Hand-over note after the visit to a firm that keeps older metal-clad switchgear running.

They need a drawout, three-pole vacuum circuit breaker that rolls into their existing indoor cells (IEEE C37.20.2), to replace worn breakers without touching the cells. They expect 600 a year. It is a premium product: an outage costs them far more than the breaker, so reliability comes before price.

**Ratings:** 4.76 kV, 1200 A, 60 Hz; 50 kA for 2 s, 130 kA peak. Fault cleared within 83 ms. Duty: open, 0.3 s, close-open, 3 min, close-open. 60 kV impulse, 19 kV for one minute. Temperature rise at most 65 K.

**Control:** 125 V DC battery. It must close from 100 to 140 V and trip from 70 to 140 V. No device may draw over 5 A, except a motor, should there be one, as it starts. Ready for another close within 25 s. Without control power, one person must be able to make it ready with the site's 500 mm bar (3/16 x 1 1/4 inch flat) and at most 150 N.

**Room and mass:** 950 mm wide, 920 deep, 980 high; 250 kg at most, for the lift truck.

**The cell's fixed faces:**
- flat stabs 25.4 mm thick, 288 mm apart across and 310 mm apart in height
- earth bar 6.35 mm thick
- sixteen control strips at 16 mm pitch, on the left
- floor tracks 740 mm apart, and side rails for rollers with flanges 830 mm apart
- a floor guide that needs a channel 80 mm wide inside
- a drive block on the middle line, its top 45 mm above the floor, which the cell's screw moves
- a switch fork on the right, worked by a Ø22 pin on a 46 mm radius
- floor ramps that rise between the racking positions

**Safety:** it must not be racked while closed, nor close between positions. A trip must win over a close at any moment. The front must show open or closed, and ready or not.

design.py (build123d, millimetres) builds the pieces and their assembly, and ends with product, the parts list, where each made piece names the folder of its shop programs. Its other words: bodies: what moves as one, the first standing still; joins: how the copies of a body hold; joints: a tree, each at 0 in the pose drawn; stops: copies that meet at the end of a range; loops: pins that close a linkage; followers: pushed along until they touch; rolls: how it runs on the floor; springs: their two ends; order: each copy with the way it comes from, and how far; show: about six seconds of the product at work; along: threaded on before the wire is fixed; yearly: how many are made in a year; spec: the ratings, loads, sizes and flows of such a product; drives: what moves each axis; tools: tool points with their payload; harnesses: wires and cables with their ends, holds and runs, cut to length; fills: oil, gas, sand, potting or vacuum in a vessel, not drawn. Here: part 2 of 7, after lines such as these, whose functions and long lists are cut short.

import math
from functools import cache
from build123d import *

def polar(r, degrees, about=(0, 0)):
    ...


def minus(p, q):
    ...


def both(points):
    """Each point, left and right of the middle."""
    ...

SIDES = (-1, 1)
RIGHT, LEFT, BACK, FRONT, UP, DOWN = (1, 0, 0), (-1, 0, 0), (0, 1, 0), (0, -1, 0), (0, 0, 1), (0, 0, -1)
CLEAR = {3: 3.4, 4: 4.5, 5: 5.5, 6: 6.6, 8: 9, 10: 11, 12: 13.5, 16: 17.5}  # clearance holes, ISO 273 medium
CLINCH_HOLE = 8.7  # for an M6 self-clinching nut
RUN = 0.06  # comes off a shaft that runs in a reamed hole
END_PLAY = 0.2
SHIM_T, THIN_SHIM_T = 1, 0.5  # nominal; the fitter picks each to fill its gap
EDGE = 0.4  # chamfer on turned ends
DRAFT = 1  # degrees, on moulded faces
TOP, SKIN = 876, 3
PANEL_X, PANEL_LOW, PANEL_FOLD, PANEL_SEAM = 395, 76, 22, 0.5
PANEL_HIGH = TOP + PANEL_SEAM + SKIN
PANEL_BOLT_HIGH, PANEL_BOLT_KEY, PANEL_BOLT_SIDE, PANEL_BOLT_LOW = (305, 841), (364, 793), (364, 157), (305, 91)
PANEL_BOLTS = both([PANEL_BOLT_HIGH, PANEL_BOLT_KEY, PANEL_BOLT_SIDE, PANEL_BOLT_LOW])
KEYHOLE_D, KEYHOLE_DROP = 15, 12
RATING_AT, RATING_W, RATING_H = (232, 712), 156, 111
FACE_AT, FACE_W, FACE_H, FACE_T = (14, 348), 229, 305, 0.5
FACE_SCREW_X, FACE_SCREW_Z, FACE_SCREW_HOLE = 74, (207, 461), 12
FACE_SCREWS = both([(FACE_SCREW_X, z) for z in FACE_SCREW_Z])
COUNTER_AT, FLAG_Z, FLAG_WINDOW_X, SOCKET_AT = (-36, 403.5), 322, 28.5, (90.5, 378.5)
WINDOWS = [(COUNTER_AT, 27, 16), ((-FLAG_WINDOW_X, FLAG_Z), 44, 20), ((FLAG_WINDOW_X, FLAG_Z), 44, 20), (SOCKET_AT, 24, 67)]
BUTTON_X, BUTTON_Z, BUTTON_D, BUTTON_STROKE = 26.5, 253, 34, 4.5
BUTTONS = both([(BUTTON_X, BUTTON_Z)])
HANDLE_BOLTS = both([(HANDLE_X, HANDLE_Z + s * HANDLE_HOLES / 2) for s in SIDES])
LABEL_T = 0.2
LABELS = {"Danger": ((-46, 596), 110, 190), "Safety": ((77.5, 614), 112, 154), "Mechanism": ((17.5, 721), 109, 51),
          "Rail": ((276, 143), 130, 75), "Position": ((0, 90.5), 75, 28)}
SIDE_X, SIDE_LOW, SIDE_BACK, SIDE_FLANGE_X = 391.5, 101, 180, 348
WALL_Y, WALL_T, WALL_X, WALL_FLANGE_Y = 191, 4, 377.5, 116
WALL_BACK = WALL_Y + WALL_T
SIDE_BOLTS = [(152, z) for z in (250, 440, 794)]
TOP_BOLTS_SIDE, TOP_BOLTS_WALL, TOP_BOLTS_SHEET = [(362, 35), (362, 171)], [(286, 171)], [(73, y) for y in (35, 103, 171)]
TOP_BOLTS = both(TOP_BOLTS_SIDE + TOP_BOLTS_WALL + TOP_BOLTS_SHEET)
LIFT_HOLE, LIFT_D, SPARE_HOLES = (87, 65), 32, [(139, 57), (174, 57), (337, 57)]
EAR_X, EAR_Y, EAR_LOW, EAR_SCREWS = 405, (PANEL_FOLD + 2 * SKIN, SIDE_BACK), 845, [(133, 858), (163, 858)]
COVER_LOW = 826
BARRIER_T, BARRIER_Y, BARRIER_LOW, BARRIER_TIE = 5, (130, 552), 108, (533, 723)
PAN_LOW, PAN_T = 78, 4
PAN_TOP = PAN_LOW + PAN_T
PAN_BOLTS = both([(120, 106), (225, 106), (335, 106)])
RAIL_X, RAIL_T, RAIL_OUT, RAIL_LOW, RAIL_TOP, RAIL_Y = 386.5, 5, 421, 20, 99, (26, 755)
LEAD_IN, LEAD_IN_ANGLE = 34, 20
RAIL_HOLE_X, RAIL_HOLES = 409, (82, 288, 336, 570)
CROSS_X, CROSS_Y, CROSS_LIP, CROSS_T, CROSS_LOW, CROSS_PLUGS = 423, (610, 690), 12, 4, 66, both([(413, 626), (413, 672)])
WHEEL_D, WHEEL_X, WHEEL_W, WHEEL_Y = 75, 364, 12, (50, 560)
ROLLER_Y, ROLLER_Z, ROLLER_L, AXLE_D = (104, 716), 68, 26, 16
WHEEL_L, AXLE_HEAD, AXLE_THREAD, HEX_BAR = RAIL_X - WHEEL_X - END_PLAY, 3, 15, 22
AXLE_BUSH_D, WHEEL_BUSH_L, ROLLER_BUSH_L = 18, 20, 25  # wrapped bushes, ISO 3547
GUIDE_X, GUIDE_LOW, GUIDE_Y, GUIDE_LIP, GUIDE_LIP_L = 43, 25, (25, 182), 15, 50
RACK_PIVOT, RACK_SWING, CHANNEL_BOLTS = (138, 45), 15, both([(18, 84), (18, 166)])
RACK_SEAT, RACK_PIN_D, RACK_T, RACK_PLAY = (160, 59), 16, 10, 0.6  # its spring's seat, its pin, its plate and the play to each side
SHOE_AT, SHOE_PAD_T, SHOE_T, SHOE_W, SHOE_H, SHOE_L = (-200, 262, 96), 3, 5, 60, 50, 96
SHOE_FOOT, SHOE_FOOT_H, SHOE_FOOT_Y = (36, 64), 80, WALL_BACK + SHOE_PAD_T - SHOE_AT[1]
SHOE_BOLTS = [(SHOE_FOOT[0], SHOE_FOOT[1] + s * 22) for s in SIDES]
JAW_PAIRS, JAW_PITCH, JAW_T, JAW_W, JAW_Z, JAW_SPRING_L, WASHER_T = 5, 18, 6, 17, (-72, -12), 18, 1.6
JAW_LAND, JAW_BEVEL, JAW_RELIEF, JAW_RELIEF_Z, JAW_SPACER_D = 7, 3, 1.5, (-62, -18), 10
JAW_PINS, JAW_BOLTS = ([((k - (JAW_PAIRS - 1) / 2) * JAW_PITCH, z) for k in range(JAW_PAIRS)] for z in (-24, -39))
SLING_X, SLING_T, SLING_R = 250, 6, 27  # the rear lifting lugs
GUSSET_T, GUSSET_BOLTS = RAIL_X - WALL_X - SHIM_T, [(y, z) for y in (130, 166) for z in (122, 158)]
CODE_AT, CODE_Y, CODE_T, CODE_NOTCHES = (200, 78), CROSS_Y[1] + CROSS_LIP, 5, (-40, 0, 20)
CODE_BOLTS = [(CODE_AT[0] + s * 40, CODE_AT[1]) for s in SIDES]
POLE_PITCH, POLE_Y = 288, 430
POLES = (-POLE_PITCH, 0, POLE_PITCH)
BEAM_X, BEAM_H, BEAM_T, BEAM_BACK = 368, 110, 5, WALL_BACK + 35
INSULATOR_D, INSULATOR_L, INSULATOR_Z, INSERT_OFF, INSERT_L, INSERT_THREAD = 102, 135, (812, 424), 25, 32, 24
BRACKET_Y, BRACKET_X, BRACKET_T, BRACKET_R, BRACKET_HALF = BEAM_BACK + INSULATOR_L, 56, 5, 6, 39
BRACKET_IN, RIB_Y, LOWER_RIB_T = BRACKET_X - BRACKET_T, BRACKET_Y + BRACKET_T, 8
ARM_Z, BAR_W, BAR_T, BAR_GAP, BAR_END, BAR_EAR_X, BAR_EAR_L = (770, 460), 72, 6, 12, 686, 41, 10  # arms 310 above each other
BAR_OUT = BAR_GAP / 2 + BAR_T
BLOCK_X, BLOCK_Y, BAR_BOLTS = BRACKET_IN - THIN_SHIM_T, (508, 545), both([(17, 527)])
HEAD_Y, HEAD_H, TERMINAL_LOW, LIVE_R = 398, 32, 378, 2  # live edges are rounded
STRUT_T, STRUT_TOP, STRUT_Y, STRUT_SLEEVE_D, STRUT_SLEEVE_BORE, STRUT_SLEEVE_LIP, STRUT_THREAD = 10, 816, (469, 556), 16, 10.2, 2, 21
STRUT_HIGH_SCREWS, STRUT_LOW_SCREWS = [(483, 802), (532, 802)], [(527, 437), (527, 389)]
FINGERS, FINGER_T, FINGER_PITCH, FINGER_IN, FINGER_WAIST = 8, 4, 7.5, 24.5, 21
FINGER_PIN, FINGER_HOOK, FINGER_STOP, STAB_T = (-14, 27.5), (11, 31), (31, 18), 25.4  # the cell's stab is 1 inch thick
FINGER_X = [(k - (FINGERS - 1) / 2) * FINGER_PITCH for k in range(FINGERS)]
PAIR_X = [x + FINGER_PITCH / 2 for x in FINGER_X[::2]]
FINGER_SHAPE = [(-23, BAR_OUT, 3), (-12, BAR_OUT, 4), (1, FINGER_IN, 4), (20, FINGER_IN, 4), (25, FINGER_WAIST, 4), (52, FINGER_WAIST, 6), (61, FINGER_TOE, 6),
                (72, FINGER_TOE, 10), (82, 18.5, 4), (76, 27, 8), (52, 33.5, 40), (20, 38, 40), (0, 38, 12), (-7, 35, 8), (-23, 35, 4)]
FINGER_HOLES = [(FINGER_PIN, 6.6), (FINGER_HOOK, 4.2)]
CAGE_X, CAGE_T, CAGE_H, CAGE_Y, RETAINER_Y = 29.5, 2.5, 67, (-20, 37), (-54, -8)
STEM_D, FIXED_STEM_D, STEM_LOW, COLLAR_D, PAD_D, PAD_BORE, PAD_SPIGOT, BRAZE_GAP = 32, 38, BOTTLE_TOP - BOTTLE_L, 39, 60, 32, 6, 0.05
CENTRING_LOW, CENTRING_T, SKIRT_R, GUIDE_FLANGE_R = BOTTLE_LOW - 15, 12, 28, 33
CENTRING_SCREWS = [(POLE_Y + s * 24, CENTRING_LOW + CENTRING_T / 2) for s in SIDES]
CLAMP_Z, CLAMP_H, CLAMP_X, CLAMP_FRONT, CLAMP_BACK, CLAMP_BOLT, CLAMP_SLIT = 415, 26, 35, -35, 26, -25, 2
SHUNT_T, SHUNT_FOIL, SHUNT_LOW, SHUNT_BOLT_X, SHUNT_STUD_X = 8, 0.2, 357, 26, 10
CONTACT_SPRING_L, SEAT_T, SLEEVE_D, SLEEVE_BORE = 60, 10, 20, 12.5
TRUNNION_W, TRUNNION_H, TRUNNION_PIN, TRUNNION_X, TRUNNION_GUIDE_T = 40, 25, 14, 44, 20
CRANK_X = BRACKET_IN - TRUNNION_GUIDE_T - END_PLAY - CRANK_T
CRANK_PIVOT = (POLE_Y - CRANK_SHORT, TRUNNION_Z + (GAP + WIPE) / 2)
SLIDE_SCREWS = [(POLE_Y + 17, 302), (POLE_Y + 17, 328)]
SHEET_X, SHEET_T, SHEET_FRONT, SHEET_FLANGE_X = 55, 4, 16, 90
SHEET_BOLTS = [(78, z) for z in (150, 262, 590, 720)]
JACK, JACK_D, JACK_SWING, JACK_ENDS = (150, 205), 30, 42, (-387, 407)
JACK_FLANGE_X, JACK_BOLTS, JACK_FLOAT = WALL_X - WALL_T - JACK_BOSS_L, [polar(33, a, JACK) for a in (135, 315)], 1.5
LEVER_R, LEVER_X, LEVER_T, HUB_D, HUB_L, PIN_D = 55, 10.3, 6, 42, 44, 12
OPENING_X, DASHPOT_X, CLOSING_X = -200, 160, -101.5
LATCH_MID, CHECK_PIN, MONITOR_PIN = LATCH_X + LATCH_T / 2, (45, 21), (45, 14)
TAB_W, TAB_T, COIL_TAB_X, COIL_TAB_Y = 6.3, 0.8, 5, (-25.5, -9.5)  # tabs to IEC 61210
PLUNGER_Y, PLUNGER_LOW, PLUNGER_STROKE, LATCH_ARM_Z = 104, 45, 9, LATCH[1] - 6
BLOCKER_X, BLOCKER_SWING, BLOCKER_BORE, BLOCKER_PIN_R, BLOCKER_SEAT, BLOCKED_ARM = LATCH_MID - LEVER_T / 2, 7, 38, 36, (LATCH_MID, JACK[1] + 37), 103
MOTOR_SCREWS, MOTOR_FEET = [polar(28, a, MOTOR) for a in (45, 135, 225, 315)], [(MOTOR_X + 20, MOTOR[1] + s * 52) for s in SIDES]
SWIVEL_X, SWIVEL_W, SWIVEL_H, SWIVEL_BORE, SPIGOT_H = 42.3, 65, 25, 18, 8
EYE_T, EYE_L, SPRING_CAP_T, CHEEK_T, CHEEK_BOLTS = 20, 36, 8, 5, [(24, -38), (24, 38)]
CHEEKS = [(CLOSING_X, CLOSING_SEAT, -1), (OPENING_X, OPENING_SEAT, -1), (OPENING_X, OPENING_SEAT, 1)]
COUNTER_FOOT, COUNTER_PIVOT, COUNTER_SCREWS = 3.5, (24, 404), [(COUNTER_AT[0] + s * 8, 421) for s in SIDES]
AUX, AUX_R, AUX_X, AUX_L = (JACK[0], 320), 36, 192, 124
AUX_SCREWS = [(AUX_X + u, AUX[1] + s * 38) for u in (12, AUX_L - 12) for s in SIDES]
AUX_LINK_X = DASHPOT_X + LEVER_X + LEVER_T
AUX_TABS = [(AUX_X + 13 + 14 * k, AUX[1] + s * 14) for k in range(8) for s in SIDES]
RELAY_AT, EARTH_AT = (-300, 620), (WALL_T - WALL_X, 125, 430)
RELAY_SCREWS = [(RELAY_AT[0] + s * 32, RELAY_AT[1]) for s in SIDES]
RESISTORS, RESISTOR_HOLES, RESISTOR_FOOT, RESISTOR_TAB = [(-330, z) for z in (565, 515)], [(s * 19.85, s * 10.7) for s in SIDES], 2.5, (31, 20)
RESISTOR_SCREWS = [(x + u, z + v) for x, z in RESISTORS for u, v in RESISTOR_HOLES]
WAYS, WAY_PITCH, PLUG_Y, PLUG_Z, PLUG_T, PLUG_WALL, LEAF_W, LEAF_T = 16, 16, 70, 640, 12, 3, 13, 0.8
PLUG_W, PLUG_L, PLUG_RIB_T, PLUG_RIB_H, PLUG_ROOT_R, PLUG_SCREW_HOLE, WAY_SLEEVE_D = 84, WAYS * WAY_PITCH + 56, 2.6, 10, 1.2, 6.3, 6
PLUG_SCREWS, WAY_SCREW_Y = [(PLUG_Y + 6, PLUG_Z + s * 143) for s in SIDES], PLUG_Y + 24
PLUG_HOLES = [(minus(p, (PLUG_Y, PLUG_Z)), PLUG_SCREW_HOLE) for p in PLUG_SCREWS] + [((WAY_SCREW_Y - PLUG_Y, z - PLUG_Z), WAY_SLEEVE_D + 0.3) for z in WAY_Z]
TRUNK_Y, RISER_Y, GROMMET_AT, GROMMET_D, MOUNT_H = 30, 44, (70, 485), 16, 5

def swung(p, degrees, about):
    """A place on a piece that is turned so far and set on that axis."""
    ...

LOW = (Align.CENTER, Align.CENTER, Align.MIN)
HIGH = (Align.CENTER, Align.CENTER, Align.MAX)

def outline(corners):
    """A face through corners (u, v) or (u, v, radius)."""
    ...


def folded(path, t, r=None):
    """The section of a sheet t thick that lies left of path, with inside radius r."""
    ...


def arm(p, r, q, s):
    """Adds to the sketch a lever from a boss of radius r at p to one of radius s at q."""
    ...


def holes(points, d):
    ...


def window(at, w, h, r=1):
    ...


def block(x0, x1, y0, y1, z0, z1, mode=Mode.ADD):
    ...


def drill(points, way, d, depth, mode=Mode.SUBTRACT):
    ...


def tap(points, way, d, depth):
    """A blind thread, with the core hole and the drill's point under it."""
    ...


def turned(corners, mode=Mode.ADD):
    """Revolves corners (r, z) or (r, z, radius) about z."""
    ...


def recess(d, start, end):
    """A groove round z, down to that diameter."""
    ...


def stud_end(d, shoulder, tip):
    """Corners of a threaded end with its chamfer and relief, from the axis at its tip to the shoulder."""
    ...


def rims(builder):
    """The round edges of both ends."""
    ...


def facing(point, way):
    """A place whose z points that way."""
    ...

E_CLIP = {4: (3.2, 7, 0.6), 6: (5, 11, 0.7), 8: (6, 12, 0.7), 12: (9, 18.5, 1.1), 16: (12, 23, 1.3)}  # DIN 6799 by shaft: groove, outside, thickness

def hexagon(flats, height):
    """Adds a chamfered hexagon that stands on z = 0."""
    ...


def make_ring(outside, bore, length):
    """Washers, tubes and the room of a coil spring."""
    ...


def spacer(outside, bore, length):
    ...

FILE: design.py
def make_aux_switch():
    """Rotary switch of eight wafers along z, with feet toward +x."""
    foot = WALL_Y - AUX[0]
    with BuildPart() as switch:
        with BuildSketch():
            RectangleRounded(52, 52, 8)
        extrude(amount=AUX_L)
        for z in (0, AUX_L - 24):
            block(20, foot, -18, 18, z, z + 24)
            block(foot - 3, foot, -46, 46, z, z + 24)
        with Locations(*[(-30, z - AUX[1], x - AUX_X) for x, z in AUX_TABS]):
            Box(10, 6.3, 0.8)
        drill([(foot, z - AUX[1], x - AUX_X) for x, z in AUX_SCREWS], LEFT, CLEAR[5], 3)
        drill([(0, 0, 0)], UP, 10.1, 40)
    return switch.part


def make_aux_rotor():
    face = AUX_LINK_X + 6.4 - AUX_X
    with BuildPart() as rotor:
        with BuildSketch(Plane.XY.offset(face)):
            arm((0, 0), 10, (AUX_R, 0), 7)
            holes([(AUX_R, 0)], 6)
        extrude(amount=5)
        drill([(0, 0, face)], UP, 10, 39.9 - face, Mode.ADD)
    return rotor.part


def make_relay():
    with BuildPart() as relay:
        with BuildSketch():
            RectangleRounded(76, 36, 4)
            holes([minus(p, RELAY_AT) for p in RELAY_SCREWS], CLEAR[5])
        extrude(amount=3)
        Box(48, 36, 54, align=LOW)
        with Locations((0, 0, 54)), GridLocations(11, 18, 4, 2):
            Box(0.8, 6.3, 9, align=LOW)
    return relay.part


@cache
def make_resistor():
    """Wirewound, in a finned aluminium housing that lies along x on z = 0; a tab stands up from each end."""
    length, body, (tab_x, tab_top) = 49, 14.5, RESISTOR_TAB
    with BuildPart() as resistor:
        Box(length, body, body, align=LOW)
        with Locations((0, 0, body)), GridLocations(0, 3, 1, 4):
            Box(length, 1.5, 3, mode=Mode.SUBTRACT)
        with BuildSketch():
            with Locations(*RESISTOR_HOLES):
                RectangleRounded(9, 7.6, 0.3)
            holes(RESISTOR_HOLES, CLEAR[3])
        extrude(amount=RESISTOR_FOOT)
        drill([(-length / 2 - 1, 0, body / 2)], RIGHT, 9, length + 2, Mode.ADD)  # potting
        drill([(-tab_x, 0, body / 2)], RIGHT, 2, 2 * tab_x, Mode.ADD)
        with Locations(*both([(tab_x, 0, tab_top)])):
            Box(TAB_T, TAB_W, 15, align=HIGH)
    return resistor.part


@cache
def make_tie_mount():
    """The bundle lies along x."""
    with BuildPart() as mount:
        with BuildSketch():
            RectangleRounded(25, 25, 2)
        extrude(amount=1.5)
        Box(11, 8, MOUNT_H, align=LOW)
        block(-3, 3, -4, 4, 1.5, MOUNT_H - 1.5, Mode.SUBTRACT)
    return mount.part


def make_grommet():
    r = GROMMET_D / 2
    with BuildPart() as grommet:
        turned([(5.5, -2, 1), (r + 3, -2, 1), (r + 3, 0), (r, 0), (r, SHEET_T), (r + 1.2, SHEET_T), (r, SHEET_T + 2.5), (5.5, SHEET_T + 2.5, 1)])
    return grommet.part


def make_counter():
    """Five-figure stroke counter; its face lies on y = 0."""
    shaft = minus(COUNTER_PIVOT, (2 * SKIN, COUNTER_AT[1]))
    with BuildPart() as counter:
        block(-14, 14, 0, 30, -10, 11)
        block(-14, 14, 0, COUNTER_FOOT, 11, 23)
        block(-10, 10, 0, 2.5, -4, 4, Mode.SUBTRACT)
        drill([(3.9 * k - 9.6, 8.3, 0) for k in range(5)], RIGHT, 16, 3.5, Mode.ADD)  # figure wheels
        drill([(x - COUNTER_AT[0], 0, z - COUNTER_AT[1]) for x, z in COUNTER_SCREWS], BACK, CLEAR[3], COUNTER_FOOT)
        drill([(-14, *shaft)], RIGHT, 4.1, 20)
    return counter.part


def make_counter_lever():
    with BuildPart() as lever:
        with BuildSketch():
            arm((0, 0), 4, (48, 0), 4)
        extrude(amount=2)
        Cylinder(2, 22.9, align=LOW)
    return lever.part


# ---------------------------------------------------------------- front and housing
def control_openings(button_room):
    for at, w, h in WINDOWS:
        window(at, w, h, 0.5)
    holes(BUTTONS, BUTTON_D + 2 * button_room)


def make_front_panel():
    """A pan, folded back along both sides and the top; the top flange laps over the cover, and shuts the corners over the side flanges."""
    bend = 2 * SKIN
    with BuildPart() as panel:
        section = folded([(-PANEL_X, PANEL_FOLD), (-PANEL_X, 0), (PANEL_X, 0), (PANEL_X, PANEL_FOLD)], SKIN)
        extrude(Plane.XY.offset(PANEL_LOW) * section, PANEL_HIGH - bend - PANEL_LOW)
        extrude(Plane.YZ * folded([(PANEL_FOLD, PANEL_HIGH), (0, PANEL_HIGH), (0, COVER_LOW)], SKIN), PANEL_X - bend, both=True)
        block(-PANEL_X, PANEL_X, bend, PANEL_FOLD, PANEL_HIGH - SKIN, PANEL_HIGH)
        for s in SIDES:
            block(s * PANEL_X, s * (PANEL_X - SKIN), bend, PANEL_FOLD, PANEL_HIGH - bend, PANEL_HIGH - SKIN - PANEL_SEAM)
        with BuildSketch(Plane.XZ):
            for at, w, h in WINDOWS:
                with Locations(at):
                    RectangleRounded(w, h, 0.5)
            with Locations(RATING_AT):
                RectangleRounded(RATING_W, RATING_H, 4)
            for points, d in ((BUTTONS, BUTTON_D + 8), (FACE_SCREWS, FACE_SCREW_HOLE), (PANEL_BOLTS, 7), (HANDLE_BOLTS, CLEAR[6])):
                with Locations(*points):
                    Circle(d / 2)
            with Locations(*both([PANEL_BOLT_KEY])):
                Rectangle(7, KEYHOLE_DROP, align=(Align.CENTER, Align.MAX))
                with Locations((0, -KEYHOLE_DROP)):
                    Circle(KEYHOLE_D / 2)
            with Locations((PANEL_X - 9, PANEL_HIGH - 15)):
                Circle(1.5)  # for the paint line's hook
        extrude(amount=-SKIN, mode=Mode.SUBTRACT)
    return panel.part


def make_faceplate():
    with BuildPart() as plate:
        with BuildSketch():
            with Locations(FACE_AT):
                RectangleRounded(FACE_W, FACE_H, 2)
            control_openings(1.5)  # the panel floats by 1.25 on the heads of the four screws
            holes(FACE_SCREWS, FACE_SCREW_HOLE)
        extrude(amount=FACE_T)
    return plate.part


def make_control_plate():
    """Behind the panel; it keeps the buttons in and carries the counter"""
    with BuildPart() as plate:
        with BuildSketch():
            add(outline([(-86, 194, 4), (114, 194, 4), (114, 474, 4), (-86, 474, 4)]))
            control_openings(0.3)
            window(SOCKET_AT, 26, 74)  # the socket is higher here than in the panel
            holes(FACE_SCREWS, CLEAR[5])
            holes(COUNTER_SCREWS, 3)
        extrude(amount=SKIN)
    return plate.part


def make_label(w, h):
    with BuildPart() as label:
        with BuildSketch():
            RectangleRounded(w, h, 3)
        extrude(amount=LABEL_T)
    return label.part


def make_danger_label():
    return make_label(*LABELS["Danger"][1:])


def make_safety_label():
    return make_label(*LABELS["Safety"][1:])


def make_mechanism_label():
    return make_label(*LABELS["Mechanism"][1:])


def make_rail_label():
    return make_label(*LABELS["Rail"][1:])


def make_position_label():
    return make_label(*LABELS["Position"][1:])


def make_rating_label():
    return make_label(RATING_W - 2, RATING_H - 2)


def make_top_cover():
    fold_x = SIDE_X - 2 * SKIN - 1
    with BuildPart() as cover:
        extrude(Plane.YZ * folded([(SIDE_BACK, TOP), (SKIN, TOP), (SKIN, COVER_LOW)], SKIN), fold_x, both=True)
        block(-SIDE_X, SIDE_X, 4 * SKIN, SIDE_BACK, TOP - SKIN, TOP)
        block(0.5 - WALL_X, WALL_X - 0.5, SIDE_BACK, WALL_BACK, TOP - SKIN, TOP)
        extrude(Plane.XZ.offset(-EAR_Y[1]) * folded([(EAR_X, EAR_LOW), (EAR_X, TOP), (fold_x, TOP)], SKIN), EAR_Y[1] - EAR_Y[0])
        x, z = RATING_AT
        block(x - RATING_W / 2 - 8, x + RATING_W / 2 + 8, SKIN, 2 * SKIN, z - RATING_H / 2 - 8, COVER_LOW)  # tongue for the rating label
        drill([(*p, TOP) for p in TOP_BOLTS], DOWN, 7, SKIN)
        drill([(*p, TOP) for p in both([LIFT_HOLE])], DOWN, LIFT_D, SKIN)
        drill([(*p, TOP) for p in SPARE_HOLES], DOWN, 10, SKIN)
        drill([(x, SKIN, z) for x, z in both([PANEL_BOLT_HIGH])], BACK, CLINCH_HOLE, SKIN)
        drill([(EAR_X, *p) for p in EAR_SCREWS], LEFT, CLEAR[6], SKIN)
    return cover.part


def make_striker():
    """Works the cell's position switch."""
    with BuildPart() as striker:
        with BuildSketch():
            add(outline([(-50, -7), (48, -7), (64, 7), (-50, 7)]))
            holes([minus(p, EAR_SCREWS[0]) for p in EAR_SCREWS], CLEAR[6])
        extrude(amount=5)
    return striker.part


@cache
def side_sheet():
    with BuildPart() as sheet:
        extrude(Plane.XY.offset(SIDE_LOW) * folded([(SIDE_FLANGE_X, SKIN), (SIDE_X, SKIN), (SIDE_X, SIDE_BACK)], SKIN), COVER_LOW - 2 - SIDE_LOW)
        top = folded([(SIDE_X, COVER_LOW - 2), (SIDE_X, TOP - SKIN), (SIDE_FLANGE_X, TOP - SKIN)], SKIN)
        extrude(Plane.XZ.offset(-SIDE_BACK) * top, SIDE_BACK - 4 * SKIN)
        drill([(x, SKIN, z) for x, z in (PANEL_BOLT_KEY, PANEL_BOLT_SIDE)], BACK, CLINCH_HOLE, SKIN)
        drill([(*p, TOP - SKIN) for p in TOP_BOLTS_SIDE], DOWN, CLINCH_HOLE, SKIN)
        drill([(SIDE_X, *p) for p in SIDE_BOLTS], LEFT, CLEAR[8], SKIN)
        drill([(SIDE_X, *JACK)], LEFT, JACK_D + 4, SKIN)
    return sheet.part


def make_right_side():
    with BuildPart() as sheet:
        add(side_sheet())
        with BuildSketch(Plane.YZ.offset(SIDE_X)):
            with Locations((169, 402)):
                SlotOverall(40, 8, rotation=90)
        extrude(amount=-SKIN, mode=Mode.SUBTRACT)
    return sheet.part


def make_left_side():
    with BuildPart() as sheet:
        add(side_sheet().mirror(Plane.YZ))
        with BuildSketch(Plane.YZ.offset(-SIDE_X)):
            with Locations((PLUG_Y, PLUG_Z)):
                RectangleRounded(76, WAYS * WAY_PITCH + 10, 4)  # for the secondary contacts
        extrude(amount=SKIN, mode=Mode.SUBTRACT)
        drill([(-SIDE_X, *p) for p in PLUG_SCREWS], RIGHT, 5, SKIN)
    return sheet.part


def cheek_bolts():
    return [(x + s * (SWIVEL_X + END_PLAY + u), seat[1] + v) for x, seat, s in CHEEKS for u, v in CHEEK_BOLTS]


def wall_bolts():
    return PAN_BOLTS + both(SHEET_BOLTS) + cheek_bolts() + MOTOR_FEET + [BLOCKER_SEAT]


def insulator_bolts():
    return [(x, z + s * INSERT_OFF) for x in POLES for z in INSULATOR_Z for s in SIDES]


def make_back_wall():
    """Carries the poles behind and the operator in front"""
    shoulder = TOP - SKIN - 2 * WALL_T - 1
    with BuildPart() as wall:
        section = folded([(WALL_X, WALL_FLANGE_Y), (WALL_X, WALL_BACK), (-WALL_X, WALL_BACK), (-WALL_X, WALL_FLANGE_Y)], WALL_T)
        extrude(Plane.XY.offset(PAN_TOP) * section, shoulder - PAN_TOP)
        tab = folded([(WALL_BACK, shoulder), (WALL_BACK, TOP - SKIN), (158, TOP - SKIN)], WALL_T)
        for x, _ in both(TOP_BOLTS_WALL):
            extrude(Plane.YZ.offset(x) * tab, 50, both=True)
        with BuildSketch(Plane.XZ.offset(-WALL_BACK)):
            with Locations(*[(x, 172) for x in POLES]):
                RectangleRounded(44, 84, 6)
            with Locations(*[(x, z) for x in POLES for z in INSULATOR_Z]):
                RectangleRounded(104, 88, 16)  # for the insulators' bolts
            for points, d in ((wall_bolts(), CLEAR[8]), ([swung(p, 0, SHOE_AT[::2]) for p in SHOE_BOLTS], CLEAR[10]), (AUX_SCREWS + RELAY_SCREWS, 5), (RESISTOR_SCREWS, 3)):
                with Locations(*points):
                    Circle(d / 2)
        extrude(amount=WALL_T, mode=Mode.SUBTRACT)
        drill([(*p, TOP - SKIN) for p in both(TOP_BOLTS_WALL)], DOWN, CLINCH_HOLE, WALL_T)
        drill([(-WALL_X, *p) for p in SIDE_BOLTS + GUSSET_BOLTS + JACK_BOLTS], RIGHT, CLEAR[8], 2 * WALL_X)
        drill([(-WALL_X, *JACK)], RIGHT, 46 + 2 * JACK_FLOAT, 2 * WALL_X)
        drill([(x, WALL_Y, JACK[1]) for x in (OPENING_X, DASHPOT_X)], BACK, 10, WALL_T)  # hub pins are punched out through these and the pushrods' windows
        drill([EARTH_AT], LEFT, 5, WALL_T)
    return wall.part


@cache
def make_pole_beam():
    """Welded to the back wall as a box: at 130 kA each insulator bends it with 1.3 kN m"""
    half = BEAM_H / 2
    with BuildPart() as beam:
        extrude(Plane.YZ * folded([(WALL_BACK, -half), (BEAM_BACK, -half), (BEAM_BACK, half), (WALL_BACK, half)], BEAM_T, 1.5 * BEAM_T), BEAM_X, both=True)
        drill([(x, BEAM_BACK, s * INSERT_OFF) for x in POLES for s in SIDES], FRONT, CLEAR[12], BEAM_T)
        drill(both([(MOTOR_FEET[0][0], BEAM_BACK, MOTOR_FEET[0][1] - INSULATOR_Z[1])]), FRONT, 26, BEAM_T)  # for a socket
    return beam.part


@cache
def make_beam_rib():
    """Runs between the bolts, under the rim over which an insulator would tip"""
    with BuildPart() as rib:
        block(-BEAM_X, BEAM_X, WALL_BACK + 1, BEAM_BACK - BEAM_T, -BEAM_T / 2, BEAM_T / 2)
    return rib.part


@cache
def make_barrier():
    front, back = BARRIER_Y
    step, low = SIDE_BACK + 1, JACK[1] + 32
    with BuildPart() as barrier:
        with BuildSketch():
            add(outline([(step, BARRIER_LOW), (back, BARRIER_LOW, 6), (back, TOP - 18, 6), (back - 34, TOP, 6), (step, TOP), (step, TOP - 12, 3), (front, TOP - 12), (front, low), (step, low, 6)]))
            holes(SIDE_BOLTS, CLEAR[8])
            holes([BARRIER_TIE], CLEAR[8])
        extrude(amount=BARRIER_T)
    return barrier.part


def make_side_spacer():
    return spacer(20, CLEAR[8], SIDE_X - SKIN - WALL_X - BARRIER_T)


def make_barrier_post():
    return make_ring(20, 8, WALL_X - POLE_PITCH - BRACKET_X - STRUT_T)


# ---------------------------------------------------------------- truck
def make_base_pan():
    with BuildPart() as pan:
        extrude(Plane.YZ * folded([(SKIN, SIDE_LOW - 1), (SKIN, PAN_LOW), (WALL_Y, PAN_LOW), (WALL_Y, 120)], PAN_T), 362, both=True)
        block(-RAIL_X, RAIL_X, SKIN + 3 * PAN_T, WALL_Y - 3 * PAN_T, PAN_LOW, PAN_TOP)
        drill([(x, SKIN, z) for x, z in both([PANEL_BOLT_LOW])], BACK, CLINCH_HOLE, PAN_T)
        drill([(x, WALL_Y, z) for x, z in PAN_BOLTS], FRONT, CLEAR[8], PAN_T)
        drill([(*p, PAN_LOW) for p in CHANNEL_BOLTS], UP, CLEAR[8], PAN_T)
        drill(both([(LATCH_MID, PLUNGER_Y, PAN_LOW)]), UP, 8.2, PAN_T)
        with BuildSketch(Plane.XY.offset(PAN_LOW)):
            with Locations((DASHPOT_X + LEVER_X + LEVER_T / 2, 108)):
                RectangleRounded(12, 136, 3)  # for the closed-breaker interlock
        extrude(amount=PAN_T, mode=Mode.SUBTRACT)
    return pan.part


@cache
def make_right_rail():
    front, back = RAIL_Y
    with BuildPart() as rail:
        extrude(Plane.XZ.offset(-CROSS_Y[1]) * folded([(RAIL_OUT, RAIL_TOP), (RAIL_X, RAIL_TOP), (RAIL_X, RAIL_LOW)], RAIL_T), CROSS_Y[1] - front)
        tail = folded([polar(LEAD_IN, 90 + LEAD_IN_ANGLE, (RAIL_X, back)), (RAIL_X, back), (RAIL_X, CROSS_Y[1])], RAIL_T)  # leads the truck into the cell
        extrude(Plane.XY.offset(RAIL_LOW) * tail, RAIL_TOP - RAIL_LOW)
        block(RAIL_X, RAIL_X + RAIL_T, CROSS_Y[1], CROSS_Y[1] + RAIL_T, RAIL_TOP - 3 * RAIL_T, RAIL_TOP, Mode.SUBTRACT)  # bend relief
        extrude(Plane.YZ.offset(RAIL_X) * outline([(front, RAIL_LOW), (front + 16, RAIL_LOW), (front, RAIL_LOW + 18)]), RAIL_T, mode=Mode.SUBTRACT)
        drill([(RAIL_X, y, WHEEL_D / 2) for y in WHEEL_Y], RIGHT, AXLE_D, RAIL_T)
        drill([(RAIL_X, y, ROLLER_Z) for y in ROLLER_Y], RIGHT, 12.2, RAIL_T)
        drill([(RAIL_HOLE_X, y, RAIL_TOP) for y in RAIL_HOLES], DOWN, 10, RAIL_T)
    return rail.part


def make_left_rail():
    with BuildPart() as rail:
        add(make_right_rail().mirror(Plane.YZ))
    return rail.part


def make_cross_member():
    front, back = CROSS_Y
    top = RAIL_TOP + CROSS_T
    with BuildPart() as member:
        extrude(Plane.YZ * folded([(back + CROSS_LIP, CROSS_LOW), (back + CROSS_LIP, top), (front - CROSS_LIP, top), (front - CROSS_LIP, CROSS_LOW)], CROSS_T), RAIL_X - 1, both=True)
        block(-CROSS_X, CROSS_X, front, back, RAIL_TOP, top)
        drill([(*p, top) for p in CROSS_PLUGS], DOWN, 9, CROSS_T)  # plug welds
        drill([(x, CODE_Y, z) for x, z in CODE_BOLTS], FRONT, CLEAR[6], CROSS_T)
    return member.part


@cache
def make_lifting_lug():
    """Takes a rear leg of the sling, which runs between two poles; the front legs hook into the top cover, ahead of the centre of gravity"""
    with BuildPart() as lug:
        with BuildSketch():
            Circle(SLING_R)
            Rectangle(2 * SLING_R, SLING_R, align=(Align.CENTER, Align.MAX))
            holes([(0, 0)], LIFT_D)
        extrude(amount=SLING_T)
    return lug.part


@cache
def make_gusset():
    """Leads the rear wheels' load from the rail into the back wall"""
    back, top = SIDE_BACK - 2, GUSSET_BOLTS[-1][1] + 14
    with BuildPart() as gusset:
        with BuildSketch():
            add(outline([(66, PAN_TOP, 1), (back, PAN_TOP, 1), (back, top, 4), (WALL_FLANGE_Y, top, 10), (66, RAIL_TOP, 10)]))
            holes(GUSSET_BOLTS, 8)
        extrude(amount=GUSSET_T)
    return gusset.part


@cache
def make_gusset_shim():
    """Fills the gap beside the wall. Its two seats are masked from the paint, so that it also earths the wall to the truck"""
    (front, low), (back, high) = GUSSET_BOLTS[0], GUSSET_BOLTS[-1]
    with BuildPart() as shim:
        with BuildSketch():
            with Locations(((front + back) / 2, (low + high) / 2)):
                RectangleRounded(back - front + 22, high - low + 22, 3)
            holes(GUSSET_BOLTS, CLEAR[8])
        extrude(amount=SHIM_T)
    return shim.part


def make_code_plate():
    """Its notches pass the pins of a cell of this rating only"""
    with BuildPart() as plate:
        with BuildSketch():
            add(outline([(-60, -44, 3), (60, -44, 3), (60, 12, 3), (-60, 12, 3)]))
            holes([minus(p, CODE_AT) for p in CODE_BOLTS], CLEAR[6])
            for x in CODE_NOTCHES:
                window((x, -44), 12, 48, 3)
        extrude(amount=CODE_T)
    return plate.part


def make_guide_channel():
    with BuildPart() as channel:
        half = [(GUIDE_X - GUIDE_LIP, GUIDE_LOW), (GUIDE_X, GUIDE_LOW), (GUIDE_X, PAN_LOW)]  # the lips run under the head of the cell's guide
        extrude(Plane.XZ.offset(-GUIDE_Y[1]) * folded(half + [(-x, z) for x, z in half[::-1]], SKIN), GUIDE_Y[1] - GUIDE_Y[0])
        block(-GUIDE_X, GUIDE_X, GUIDE_Y[0] + GUIDE_LIP_L, GUIDE_Y[1], GUIDE_LOW, GUIDE_LOW + 3 * SKIN, Mode.SUBTRACT)
        for s in SIDES:
            block(s * (LATCH_MID - 9), s * GUIDE_X, PLUNGER_Y - 10, PLUNGER_Y + 10, PAN_LOW - 12, PAN_LOW, Mode.SUBTRACT)  # for the interlock plungers
            drill([(s * GUIDE_X, *RACK_PIVOT)], (-s, 0, 0), 2 * RACK_PIN_D, SKIN, Mode.ADD)  # an ear round the latch's pin
        drill([(*p, PAN_LOW) for p in CHANNEL_BOLTS], DOWN, CLEAR[8], SKIN)
        drill([(-GUIDE_X, *RACK_PIVOT)], RIGHT, RACK_PIN_D, 2 * GUIDE_X)
        drill([(0, RACK_SEAT[0], PAN_LOW)], DOWN, 19, SKIN)  # keeps the latch's spring
    return channel.part

def make_racking_latch():
    """Drops over the cell's drive block, level with the pivot, so that a pull cannot lift it; its tail rests under the channel and is pressed down to let go.
    A fault of 130 kA peak pushes the truck out with 14 kN, which is 620 MPa behind the hook"""
    roof, (u, v) = PAN_LOW - SKIN - RACK_PIVOT[1], minus(RACK_SEAT, RACK_PIVOT)
    seat = [(u + 15, 17, 2), (u + 11, v, 2), (u + 3.5, v), (u + 2.5, v + 6, 1), (u - 2.5, v + 6, 1), (u - 3.5, v), (u - 11, v, 1)]
    with BuildPart() as latch:
        with BuildSketch():
            add(outline([(-92, roof), (-102, 18, 3), (-117, 18, 2), (-117, 11, 2), (-98, 11, 6), (-88, roof - 8, 3), (-30, roof - 13, 8), (-13, -15, 10), (28, -15, 6), (38, 1, 3),
                         (62, 1, 3), (62, -15), (72, -15), (100, 11, 3), (100, 29, 3), (73, 29, 3), (66, 17, 3), *seat, (2, 26, 6), (-14, roof)]))
            holes([(0, 0)], RACK_PIN_D)
        extrude(amount=RACK_T)
    return latch.part


def make_racking_pin():
    return clipped_pin(RACK_PIN_D, GUIDE_X)


def make_racking_spacer():
    return spacer(21, RACK_PIN_D + 0.2, GUIDE_X - SKIN - RACK_T / 2 - RACK_PLAY)


@cache
def make_wheel():
    r = WHEEL_D / 2
    with BuildPart() as wheel:
        turned([(AXLE_BUSH_D / 2, 0), (r, 0, 1), (r, WHEEL_W, 1), (15, WHEEL_W, 2), (15, WHEEL_L, 0.5), (AXLE_BUSH_D / 2, WHEEL_L)])
        chamfer(rims(wheel).sort_by(SortBy.RADIUS)[:2], EDGE)
    return wheel.part


@cache
def make_rail_roller():
    with BuildPart() as roller:
        turned([(AXLE_BUSH_D / 2, 0), (17, 0), (17, ROLLER_L - 5, 1), (23, ROLLER_L - 3), (23, ROLLER_L), (AXLE_BUSH_D / 2, ROLLER_L)])
        chamfer(rims(roller), EDGE)
    return roller.part


@cache
def make_wheel_axle():
    """A stub whose head, on z = 0, is welded to the rail."""
    r, end = (AXLE_D - 0.1) / 2, -RAIL_T - WHEEL_L - 2 * END_PLAY
    with BuildPart() as stub:
        turned([(0, AXLE_HEAD), (11, AXLE_HEAD, 1), (11, 0), (r, 0), (r, end + EDGE), (r - EDGE, end), (0, end)])
        tap([(0, 0, end)], UP, 10, AXLE_THREAD)
    return stub.part


@cache
def make_roller_axle():
    return shoulder_bolt(4, AXLE_D - 0.1, ROLLER_L + 2 * END_PLAY, ROLLER_L + 24)


def shoulder_bolt(head, d, shoulder, length):
    """Its end is M12."""
    with BuildPart() as bolt:
        hexagon(HEX_BAR, head)
        turned([*stud_end(12, -shoulder, -length), (d / 2 - 0.2, -shoulder), (d / 2, 0.2 - shoulder), (d / 2, 0), (0, 0)])
    return bolt.part


def make_ground_pad():
    """Welded all round to the back wall and left bare: 1100 mm2 of the wall lead up to it"""
    with BuildPart() as pad:
        with BuildSketch():
            with Locations(SHOE_FOOT):
                RectangleRounded(SHOE_W - 4, SHOE_FOOT_H + 4, 3)
            holes(SHOE_BOLTS, CLEAR[10])
        extrude(amount=SHOE_PAD_T)
    return pad.part


def make_ground_bar():
    """Leads 50 kA for 2 s from the back wall to the jaws on its tongue, through 400 mm2"""
    half, (low, high) = SHOE_L / 2, (SHOE_FOOT[1] + s * SHOE_FOOT_H / 2 for s in SIDES)
    side = outline([(SHOE_FOOT_Y, high), (0, high, 10), (half, low, 10), (half, -SHOE_H, 3), (-half, -SHOE_H, 3), (-half, low, 3), (SHOE_FOOT_Y, low)])
    with BuildPart() as bar:
        extrude(Plane.XY.offset(-SHOE_H) * folded([(-SHOE_T / 2, half), (-SHOE_T / 2, SHOE_FOOT_Y), (SHOE_W, SHOE_FOOT_Y)], SHOE_T), SHOE_H + high)
        extrude(Plane.YZ * side, SHOE_W, both=True, mode=Mode.INTERSECT)
        drill([(x, SHOE_FOOT_Y, z) for x, z in SHOE_BOLTS], BACK, CLEAR[10], SHOE_T)
        for points, d in ((JAW_PINS, 6), (JAW_BOLTS, JAW_SPACER_D + 0.5)):
            drill([(-SHOE_T / 2, *p) for p in points], RIGHT, d, SHOE_T)
    return bar.part


def jaw_section():
    face = SHOE_T / 2
    half = [(face, JAW_LAND / 2), (face + JAW_BEVEL, JAW_W / 2), (face + JAW_T, JAW_W / 2)]
    return half + [(x, -y) for x, y in half[::-1]]


@cache
def make_ground_jaw():
    """Bridges from the tongue to the cell's ground bar, 6.35 thick, which its bevels lead in. Each pair has its own spring:
    a jaw carries 5 kA of the fault, on 100 N at its heel and 120 N at its toe"""
    face, (low, high) = SHOE_T / 2, JAW_Z
    with BuildPart() as jaw:
        extrude(Plane.XY.offset(low) * outline(jaw_section()), high - low)
        block(face, face + JAW_RELIEF, -JAW_W, JAW_W, *JAW_RELIEF_Z, Mode.SUBTRACT)
        drill([(face, 0, z) for _, z in (JAW_PINS[0], JAW_BOLTS[0])], RIGHT, CLEAR[6], JAW_T)
    return jaw.part


def make_jaw_spacer():
    """Slides in the tongue, and keeps a pair of jaws upright and open"""
    return spacer(JAW_SPACER_D, 6.2, SHOE_T + 2 * JAW_RELIEF)


def plug_pins():
    """The rooms of the secondary block's screws, with their draft."""
    return [Solid.make_cone(d / 2 + 0.1, d / 2 - 0.1, PLUG_T, Plane((*at, 0))) for at, d in PLUG_HOLES]


def make_secondary_block():
    """A tray of sixteen ways; its rim, z = 0, lies on the side sheet"""
    floor = PLUG_T - PLUG_WALL
    with BuildPart() as plug:
        with BuildSketch():
            RectangleRounded(PLUG_W, PLUG_L, 5)
        extrude(amount=PLUG_T, taper=DRAFT)
        fillet(plug.edges().group_by(Axis.Z)[-1], 2)
        with BuildSketch():
            RectangleRounded(PLUG_W - 2 * PLUG_WALL, PLUG_L - 2 * PLUG_WALL, 2)
        extrude(amount=floor, taper=DRAFT, mode=Mode.SUBTRACT)
        with BuildSketch(Plane.YX.offset(-floor)):
            with GridLocations(WAY_PITCH, 0, WAYS + 1, 1):
                Rectangle(PLUG_RIB_T, 68)  # ribs between the contacts; they stand past the tips, and only the crowns rise above them
        extrude(amount=floor + PLUG_RIB_H, taper=DRAFT)
        with BuildSketch(Plane.YX.offset(-floor)):
            with Locations((0, WAY_SCREW_Y - PLUG_Y - 8.5)):
                Rectangle(WAYS * WAY_PITCH, 2)  # under the contacts' heels
        extrude(amount=floor, taper=DRAFT)
        fillet(plug.faces().filter_by(Axis.Z).sort_by(Axis.Z)[-2].edges(), PLUG_ROOT_R)
        for at, d in PLUG_HOLES:
            r, lean = d / 2 + 2.4, floor * math.tan(math.radians(DRAFT))
            section = outline([(0, 0), (r - lean, 0), (r, floor, PLUG_ROOT_R), (r + 2, floor), (0, floor + 1)])
            add(Pos(*at) * Solid.revolve(Plane.XZ * section, 360, Axis.Z))
        add(plug_pins(), mode=Mode.SUBTRACT)
    return plug.part


@cache
def make_secondary_contact():
    """A leaf that wipes on the cell's strip"""
    with BuildPart() as leaf:
        extrude(Plane.XZ * folded([(7, 0), (-10, 0), (-42, -14), (-54, -7)], LEAF_T, 3), LEAF_W / 2, both=True)
        drill([(0, 0, 0)], DOWN, CLEAR[4], 1)
    return leaf.part


def make_way_sleeve():
    """Leaf, sleeve and nut are clamped metal to metal, and the lug has a nut of its own"""
    return make_ring(WAY_SLEEVE_D, 4.1, PLUG_T)


# ---------------------------------------------------------------- poles
@cache
def clipped_pin(d, half, run=RUN):
    """A pin with an E-clip groove just outside half, to each side of z = 0."""
    groove, _, t = E_CLIP[d]
    r, a = (d - run) / 2, half + END_PLAY
    end = [(r, a), (groove / 2, a), (groove / 2, a + t + 0.05), (r, a + t + 0.05), (r, a + 2.6), (r - 0.4, a + 3), (0, a + 3)]
    with BuildPart() as pin:
        turned([(u, -v) for u, v in end[::-1]] + end)
    return pin.part


@cache
def insert_blank():
    with BuildPart() as blank:
        extrude(outline([polar(HEX_BAR / math.sqrt(3), 60 * k) for k in range(6)]), INSERT_L)
        turned([(0, 0), (13, 0), (13, INSERT_L, 4), (0, INSERT_L)], Mode.INTERSECT)  # no sharp edge faces the other end
        recess(18, 14, 22)
    return blank.part


@cache
def make_insert():
    with BuildPart() as insert:
        add(insert_blank())
        tap([(0, 0, 0)], UP, 12, INSERT_THREAD)
    return insert.part


def insert_places():
    return [facing((0, s * INSERT_OFF, z), way) for z, way in ((0, UP), (INSULATOR_L, DOWN)) for s in SIDES]


@cache
def make_insulator():
    r = INSULATOR_D / 2
    with BuildPart() as insulator:
        turned([(0, 0), (r, 0, 4), (r, INSULATOR_L - 14), (r - 2.5, INSULATOR_L, 2), (0, INSULATOR_L)])
        with Locations(*insert_places()):
            add(insert_blank(), mode=Mode.SUBTRACT)
        with Locations(*[facing((s * 26, 0, z), way) for z, way in ((0, UP), (INSULATOR_L, DOWN)) for s in SIDES]):
            add(Solid.revolve(Plane.XZ * outline([(0, 0), (16, 0), (14, 55, 10), (0, 55)]), 360, Axis.Z), mode=Mode.SUBTRACT)  # cored
    return insulator.part


def pole_bracket(z, leg, bores):
    """A U on the insulator at height z, whose legs have that outline and those holes."""
    back = BLOCK_Y[1]
    with BuildPart() as bracket:
        section = folded([(-BRACKET_X, back), (-BRACKET_X, BRACKET_Y), (BRACKET_X, BRACKET_Y), (BRACKET_X, back)], BRACKET_T, BRACKET_R)
        extrude(Plane.XY.offset(z) * section, 150, both=True)
        with BuildSketch(Plane.YZ):
            add(outline([(BRACKET_Y - 1, z - BRACKET_HALF), *leg, (BRACKET_Y - 1, z + BRACKET_HALF)]))
            for points, d in bores:
                holes(points, d)
        extrude(amount=BRACKET_X + 1, both=True, mode=Mode.INTERSECT)
        drill([(0, BRACKET_Y, z + s * INSERT_OFF) for s in SIDES], BACK, CLEAR[12], BRACKET_T)
    return bracket.part


@cache
def make_upper_bracket():
    z, back = INSULATOR_Z[0], BLOCK_Y[1] - 1
    return pole_bracket(z, [(back, z - BRACKET_HALF, 3), (back, STRUT_TOP - 3, 3), (405, z + BRACKET_HALF)], [(STRUT_HIGH_SCREWS, CLEAR[10])])


@cache
def make_lower_bracket():
    z, back = INSULATOR_Z[1], BLOCK_Y[1] - 1
    leg = [(383, z - BRACKET_HALF, 4), (383, 290, 8), (458, 290, 8), (458, 356, 10), (back, TERMINAL_LOW - 2, 4), (back, 450, 4), (480, z + BRACKET_HALF)]
    return pole_bracket(z, leg, [(STRUT_LOW_SCREWS, CLEAR[10]), (CENTRING_SCREWS + SLIDE_SCREWS, CLEAR[6]), ([CRANK_PIVOT], PIN_D)])


def bracket_rib(*edge):
    """The outline of a plate that is welded to a bracket's web and legs; edge is the right half of its free side."""
    half = [(BRACKET_IN - BRACKET_R, RIB_Y), (BRACKET_IN, RIB_Y + BRACKET_R), *edge]
    return outline(half + [(-p[0], *p[1:]) for p in half[::-1]])


@cache
def make_upper_rib():
    """The stem bolt clamps it on the pole head, so that a short circuit cannot sway the bracket's legs"""
    with BuildPart() as rib:
        with BuildSketch():
            add(bracket_rib((BRACKET_IN, POLE_Y + 24, LIVE_R)))
            holes([(0, POLE_Y)], CLEAR[16])
        extrude(amount=BRACKET_T)
    return rib.part


@cache
def make_lower_rib():
    """Its horns pass the stem clamp and the shunt"""
    end, wide, narrow = BLOCK_Y[0] - 2, CLAMP_X + 3, CLAMP_X - 2
    with BuildPart() as rib:
        extrude(bracket_rib((BRACKET_IN, end, LIVE_R), (wide, end, LIVE_R), (wide, POLE_Y + 2, 10), (narrow, POLE_Y - 10, 10), (narrow, POLE_Y + CLAMP_FRONT - 2, 10)), LOWER_RIB_T)
    return rib.part


@cache
def make_strut():
    """Ties the two brackets, so that the contact force stays off the insulators."""
    (front, back), waist, low = STRUT_Y, 502, TERMINAL_LOW - 10
    with BuildPart() as strut:
        with BuildSketch():
            add(outline([(waist, low, 3), (back, low, 3), (back, STRUT_TOP, 2), (front, STRUT_TOP, 2), (front, 780, 6), (waist, 745, 20)]))
            holes(STRUT_HIGH_SCREWS + STRUT_LOW_SCREWS, STRUT_SLEEVE_D + 0.1)
            holes([BARRIER_TIE], CLEAR[8])
        extrude(amount=STRUT_T)
    return strut.part


@cache
def make_strut_sleeve():
    """Takes the screw's preload off the laminate"""
    with BuildPart() as sleeve:
        Cylinder(10, STRUT_SLEEVE_LIP, align=LOW)
        Cylinder(STRUT_SLEEVE_D / 2, STRUT_T, align=HIGH)
        Hole(STRUT_SLEEVE_BORE / 2)
        chamfer(rims(sleeve), EDGE)
    return sleeve.part


@cache
def make_pole_head():
    """Holds the interrupter and the upper bars; its underside is z = 0, on the interrupter's axis."""
    with BuildPart() as head:
        half = [(BAR_W / 2, HEAD_Y - POLE_Y, 6), (BAR_W / 2, 6, 12), (BLOCK_X, 22, 6), (BLOCK_X, BLOCK_Y[1] - POLE_Y, 3)]
        extrude(outline(half + [(-p[0], *p[1:]) for p in half[::-1]]), HEAD_H)
        fillet(head.edges().group_by(Axis.Z)[-1], LIVE_R)
        drill([(0, 0, 0)], UP, CLEAR[16], HEAD_H)
        drill([(x, y - POLE_Y, 0) for x, y in BAR_BOLTS], UP, 12, HEAD_H)
        for s in SIDES:
            tap([(s * BLOCK_X, y - POLE_Y, z - ARM_Z[0] - BAR_OUT) for y, z in STRUT_HIGH_SCREWS], (-s, 0, 0), 10, STRUT_THREAD)
    return head.part


@cache
def make_terminal_block():
    """Joins the shunt to the lower bars; its legs spread the screws that hold the arm's moment. Its lower front edge is the x axis"""
    corner, high, r = (BLOCK_Y[0], TERMINAL_LOW), ARM_Z[1] - BAR_OUT - TERMINAL_LOW, 2 * LIVE_R
    half = [(19, CLAMP_Z - CLAMP_H / 2 - TERMINAL_LOW, 12), (19, 0, r), (BLOCK_X, 0, r), (BLOCK_X, high, r)]
    with BuildPart() as terminal:
        extrude(Plane.XZ * outline(half + [(-p[0], *p[1:]) for p in half[::-1]]), BLOCK_Y[0] - BLOCK_Y[1])
        tap([(x, y - BLOCK_Y[0], high) for x, y in BAR_BOLTS], DOWN, 12, 21)
        tap(both([(SHUNT_STUD_X, 0, CLAMP_Z - TERMINAL_LOW)]), BACK, 8, 17)
        for s in SIDES:
            tap([(s * BLOCK_X, *minus(p, corner)) for p in STRUT_LOW_SCREWS], (-s, 0, 0), 10, STRUT_THREAD)
    return terminal.part


def primary_bar(front, stem):
    """A bar from front to its ears, which end at y = 0; the cluster's retainers float in the slots."""
    w = BAR_W / 2
    half = [(w, front - BAR_END, 3), (w, -BAR_EAR_L, 2), (BAR_EAR_X, -BAR_EAR_L, 2), (BAR_EAR_X, 0, 2)]
    with BuildPart() as bar:
        with BuildSketch():
            add(outline(half + [(-p[0], *p[1:]) for p in half[::-1]]))
            for at in both([(PAIR_X[-1], sum(RETAINER_Y) / 2)]):
                window(at, CAGE_T + 2, RETAINER_Y[1] - RETAINER_Y[0] + 1, 0.5)
            holes([(x, y - BAR_END) for x, y in BAR_BOLTS], CLEAR[12])
            if stem:
                holes([(0, POLE_Y - BAR_END)], CLEAR[16])
        extrude(amount=BAR_T)
    return bar.part


@cache
def make_upper_bar():
    return primary_bar(HEAD_Y, True)


@cache
def make_lower_bar():
    return primary_bar(BLOCK_Y[0], False)


@cache
def make_bar_spacer():
    """The core of an arm. At 130 kA it keeps the bars apart, and takes 70% of the 390 N m that bend the arm. The retainers stand in its notches"""
    (front, back), waist = RETAINER_Y, PAIR_X[-1] - CAGE_T / 2 - 0.3
    half = [(BAR_W / 2, BLOCK_Y[0] - BAR_END, LIVE_R), (BAR_W / 2, BLOCK_Y[1] - BAR_END + 10, 20), (CAGE_X, front - 0.3, 1), (waist, front - 0.3, 0.5),
            (waist, back + 0.3, 0.5), (CAGE_X, back + 0.3, 1), (CAGE_X, -1, LIVE_R)]
    with BuildPart() as core:
        with BuildSketch():
            add(outline(half + [(-p[0], *p[1:]) for p in half[::-1]]))
            holes([(x, y - BAR_END) for x, y in BAR_BOLTS], CLEAR[12])
        extrude(amount=BAR_GAP)
    return core.part


def make_stem_spacer():
    return spacer(PAD_D, CLEAR[16], BAR_GAP)


@cache
def make_finger():
    """Its toe bears on the cell's stab; its heel bears on the bar ahead of the pin, so it cannot swing out. The origin is the middle of the bars' end."""
    with BuildPart() as finger:
        with BuildSketch():
            add(outline(FINGER_SHAPE))
            for at, d in FINGER_HOLES:
                holes([at], d)
        extrude(amount=FINGER_T / 2, both=True)
    return finger.part


@cache
def make_cage_plate():
    """Straddles the bars, and keeps the cluster level."""
    (front, back), top, jaw = CAGE_Y, CAGE_H / 2, BAR_OUT + 0.2
    half = [(0.3, jaw, 0.5), (front, jaw, 1), (front, top, 5), (back, top, 5)]
    with BuildPart() as plate:
        with BuildSketch():
            add(outline(half + [(u, -v, r) for u, v, r in half[::-1]]))
            holes([(u, s * v) for u, v in (FINGER_PIN, FINGER_STOP) for s in SIDES], 6)
        extrude(amount=CAGE_T)
    return plate.part


@cache
def make_cluster_retainer():
    """Stands through both bars between two fingers, and takes the racking force."""
    with BuildPart() as plate:
        with BuildSketch():
            with Locations((sum(RETAINER_Y) / 2, 0)):
                RectangleRounded(RETAINER_Y[1] - RETAINER_Y[0], CAGE_H, 5)
            holes([(FINGER_PIN[0], s * FINGER_PIN[1]) for s in SIDES], 6.2)
        extrude(amount=CAGE_T)
    return plate.part


@cache
def make_equalizer_pin():
    """Shares one spring's pull between two fingers"""
    with BuildPart() as pin:
        Cylinder(2, 10)
        chamfer(rims(pin), EDGE)
        Cylinder(2.5, FINGER_PITCH - FINGER_T - 0.1)
    return pin.part


def make_finger_pin():
    return clipped_pin(6, CAGE_X + CAGE_T)


@cache
def make_finger_stop():
    """A spool that spaces the fingers and limits how far they close"""
    with BuildPart() as spool:
        Cylinder(5, 2 * CAGE_X - 0.1)
        with Locations(*[(0, 0, x) for x in FINGER_X]):
            Cylinder(6, FINGER_T + 0.2, mode=Mode.SUBTRACT)
        Cylinder((6 - RUN) / 2, 2 * (CAGE_X + CAGE_T))
        chamfer(rims(spool), EDGE)
    return spool.part


@cache
def make_stem_clamp():
    with BuildPart() as clamp:
        with BuildSketch():
            add(outline([(-CLAMP_X, CLAMP_BACK, LIVE_R), (-CLAMP_X, 6, 4), (-20, -12, 12), (-20, CLAMP_FRONT, 3), (20, CLAMP_FRONT, 3), (20, -12, 12), (CLAMP_X, 6, 4), (CLAMP_X, CLAMP_BACK, LIVE_R)]))
            holes([(0, 0)], STEM_D)
            Rectangle(CLAMP_SLIT, 40, align=(Align.CENTER, Align.MAX), mode=Mode.SUBTRACT)
        extrude(amount=CLAMP_H / 2, both=True)
        drill([(-20, CLAMP_BOLT, 0)], RIGHT, CLEAR[8], 40)
        tap(both([(SHUNT_BOLT_X, CLAMP_BACK, 0)]), FRONT, 8, 17)
    return clamp.part


@cache
def make_shunt():
    """Copper foils, pressure welded at the ends"""
    span, low = BLOCK_Y[0] - POLE_Y - CLAMP_BACK, SHUNT_LOW - CLAMP_Z
    with BuildPart() as shunt:
        extrude(Plane.YZ * folded([(0, CLAMP_H / 2), (0, low), (span, low), (span, CLAMP_H / 2)], SHUNT_T, span / 2 - SHUNT_T), CLAMP_X, both=True)
        drill(both([(SHUNT_BOLT_X, 0, 0)]), BACK, CLEAR[8], SHUNT_T)
        drill(both([(SHUNT_STUD_X, span, 0)]), FRONT, CLEAR[8], SHUNT_T)
    return shunt.part


@cache
def make_centring_plate():
    with BuildPart() as plate:
        with BuildSketch():
            RectangleRounded(2 * BLOCK_X, 80, 3)
            holes([(0, 0)], 2 * SKIRT_R)
        extrude(amount=CENTRING_T)
        for s in SIDES:
            tap([(s * BLOCK_X, y - POLE_Y, CENTRING_T / 2) for y, _ in CENTRING_SCREWS], (-s, 0, 0), 6, 17)
    return plate.part


@cache
def make_spring_sleeve():
    """Under the stem; the trunnion slides on it by the wipe"""
    with BuildPart() as sleeve:
        Cylinder(22.5, SEAT_T, align=HIGH)
        Cylinder(13.5, SEAT_T + 6, align=HIGH)
        Cylinder((SLEEVE_D - 0.2) / 2, SEAT_T + CONTACT_SPRING_L + TRUNNION_H, align=HIGH)
        Hole(SLEEVE_BORE / 2)
        chamfer(rims(sleeve), EDGE)
    return sleeve.part


def make_trunnion_washer():
    return spacer(32, SLEEVE_BORE, 5)


@cache
def make_trunnion():
    return pinned_block(CRANK_X - END_PLAY, TRUNNION_W, TRUNNION_H, TRUNNION_PIN, TRUNNION_X, SLEEVE_D)
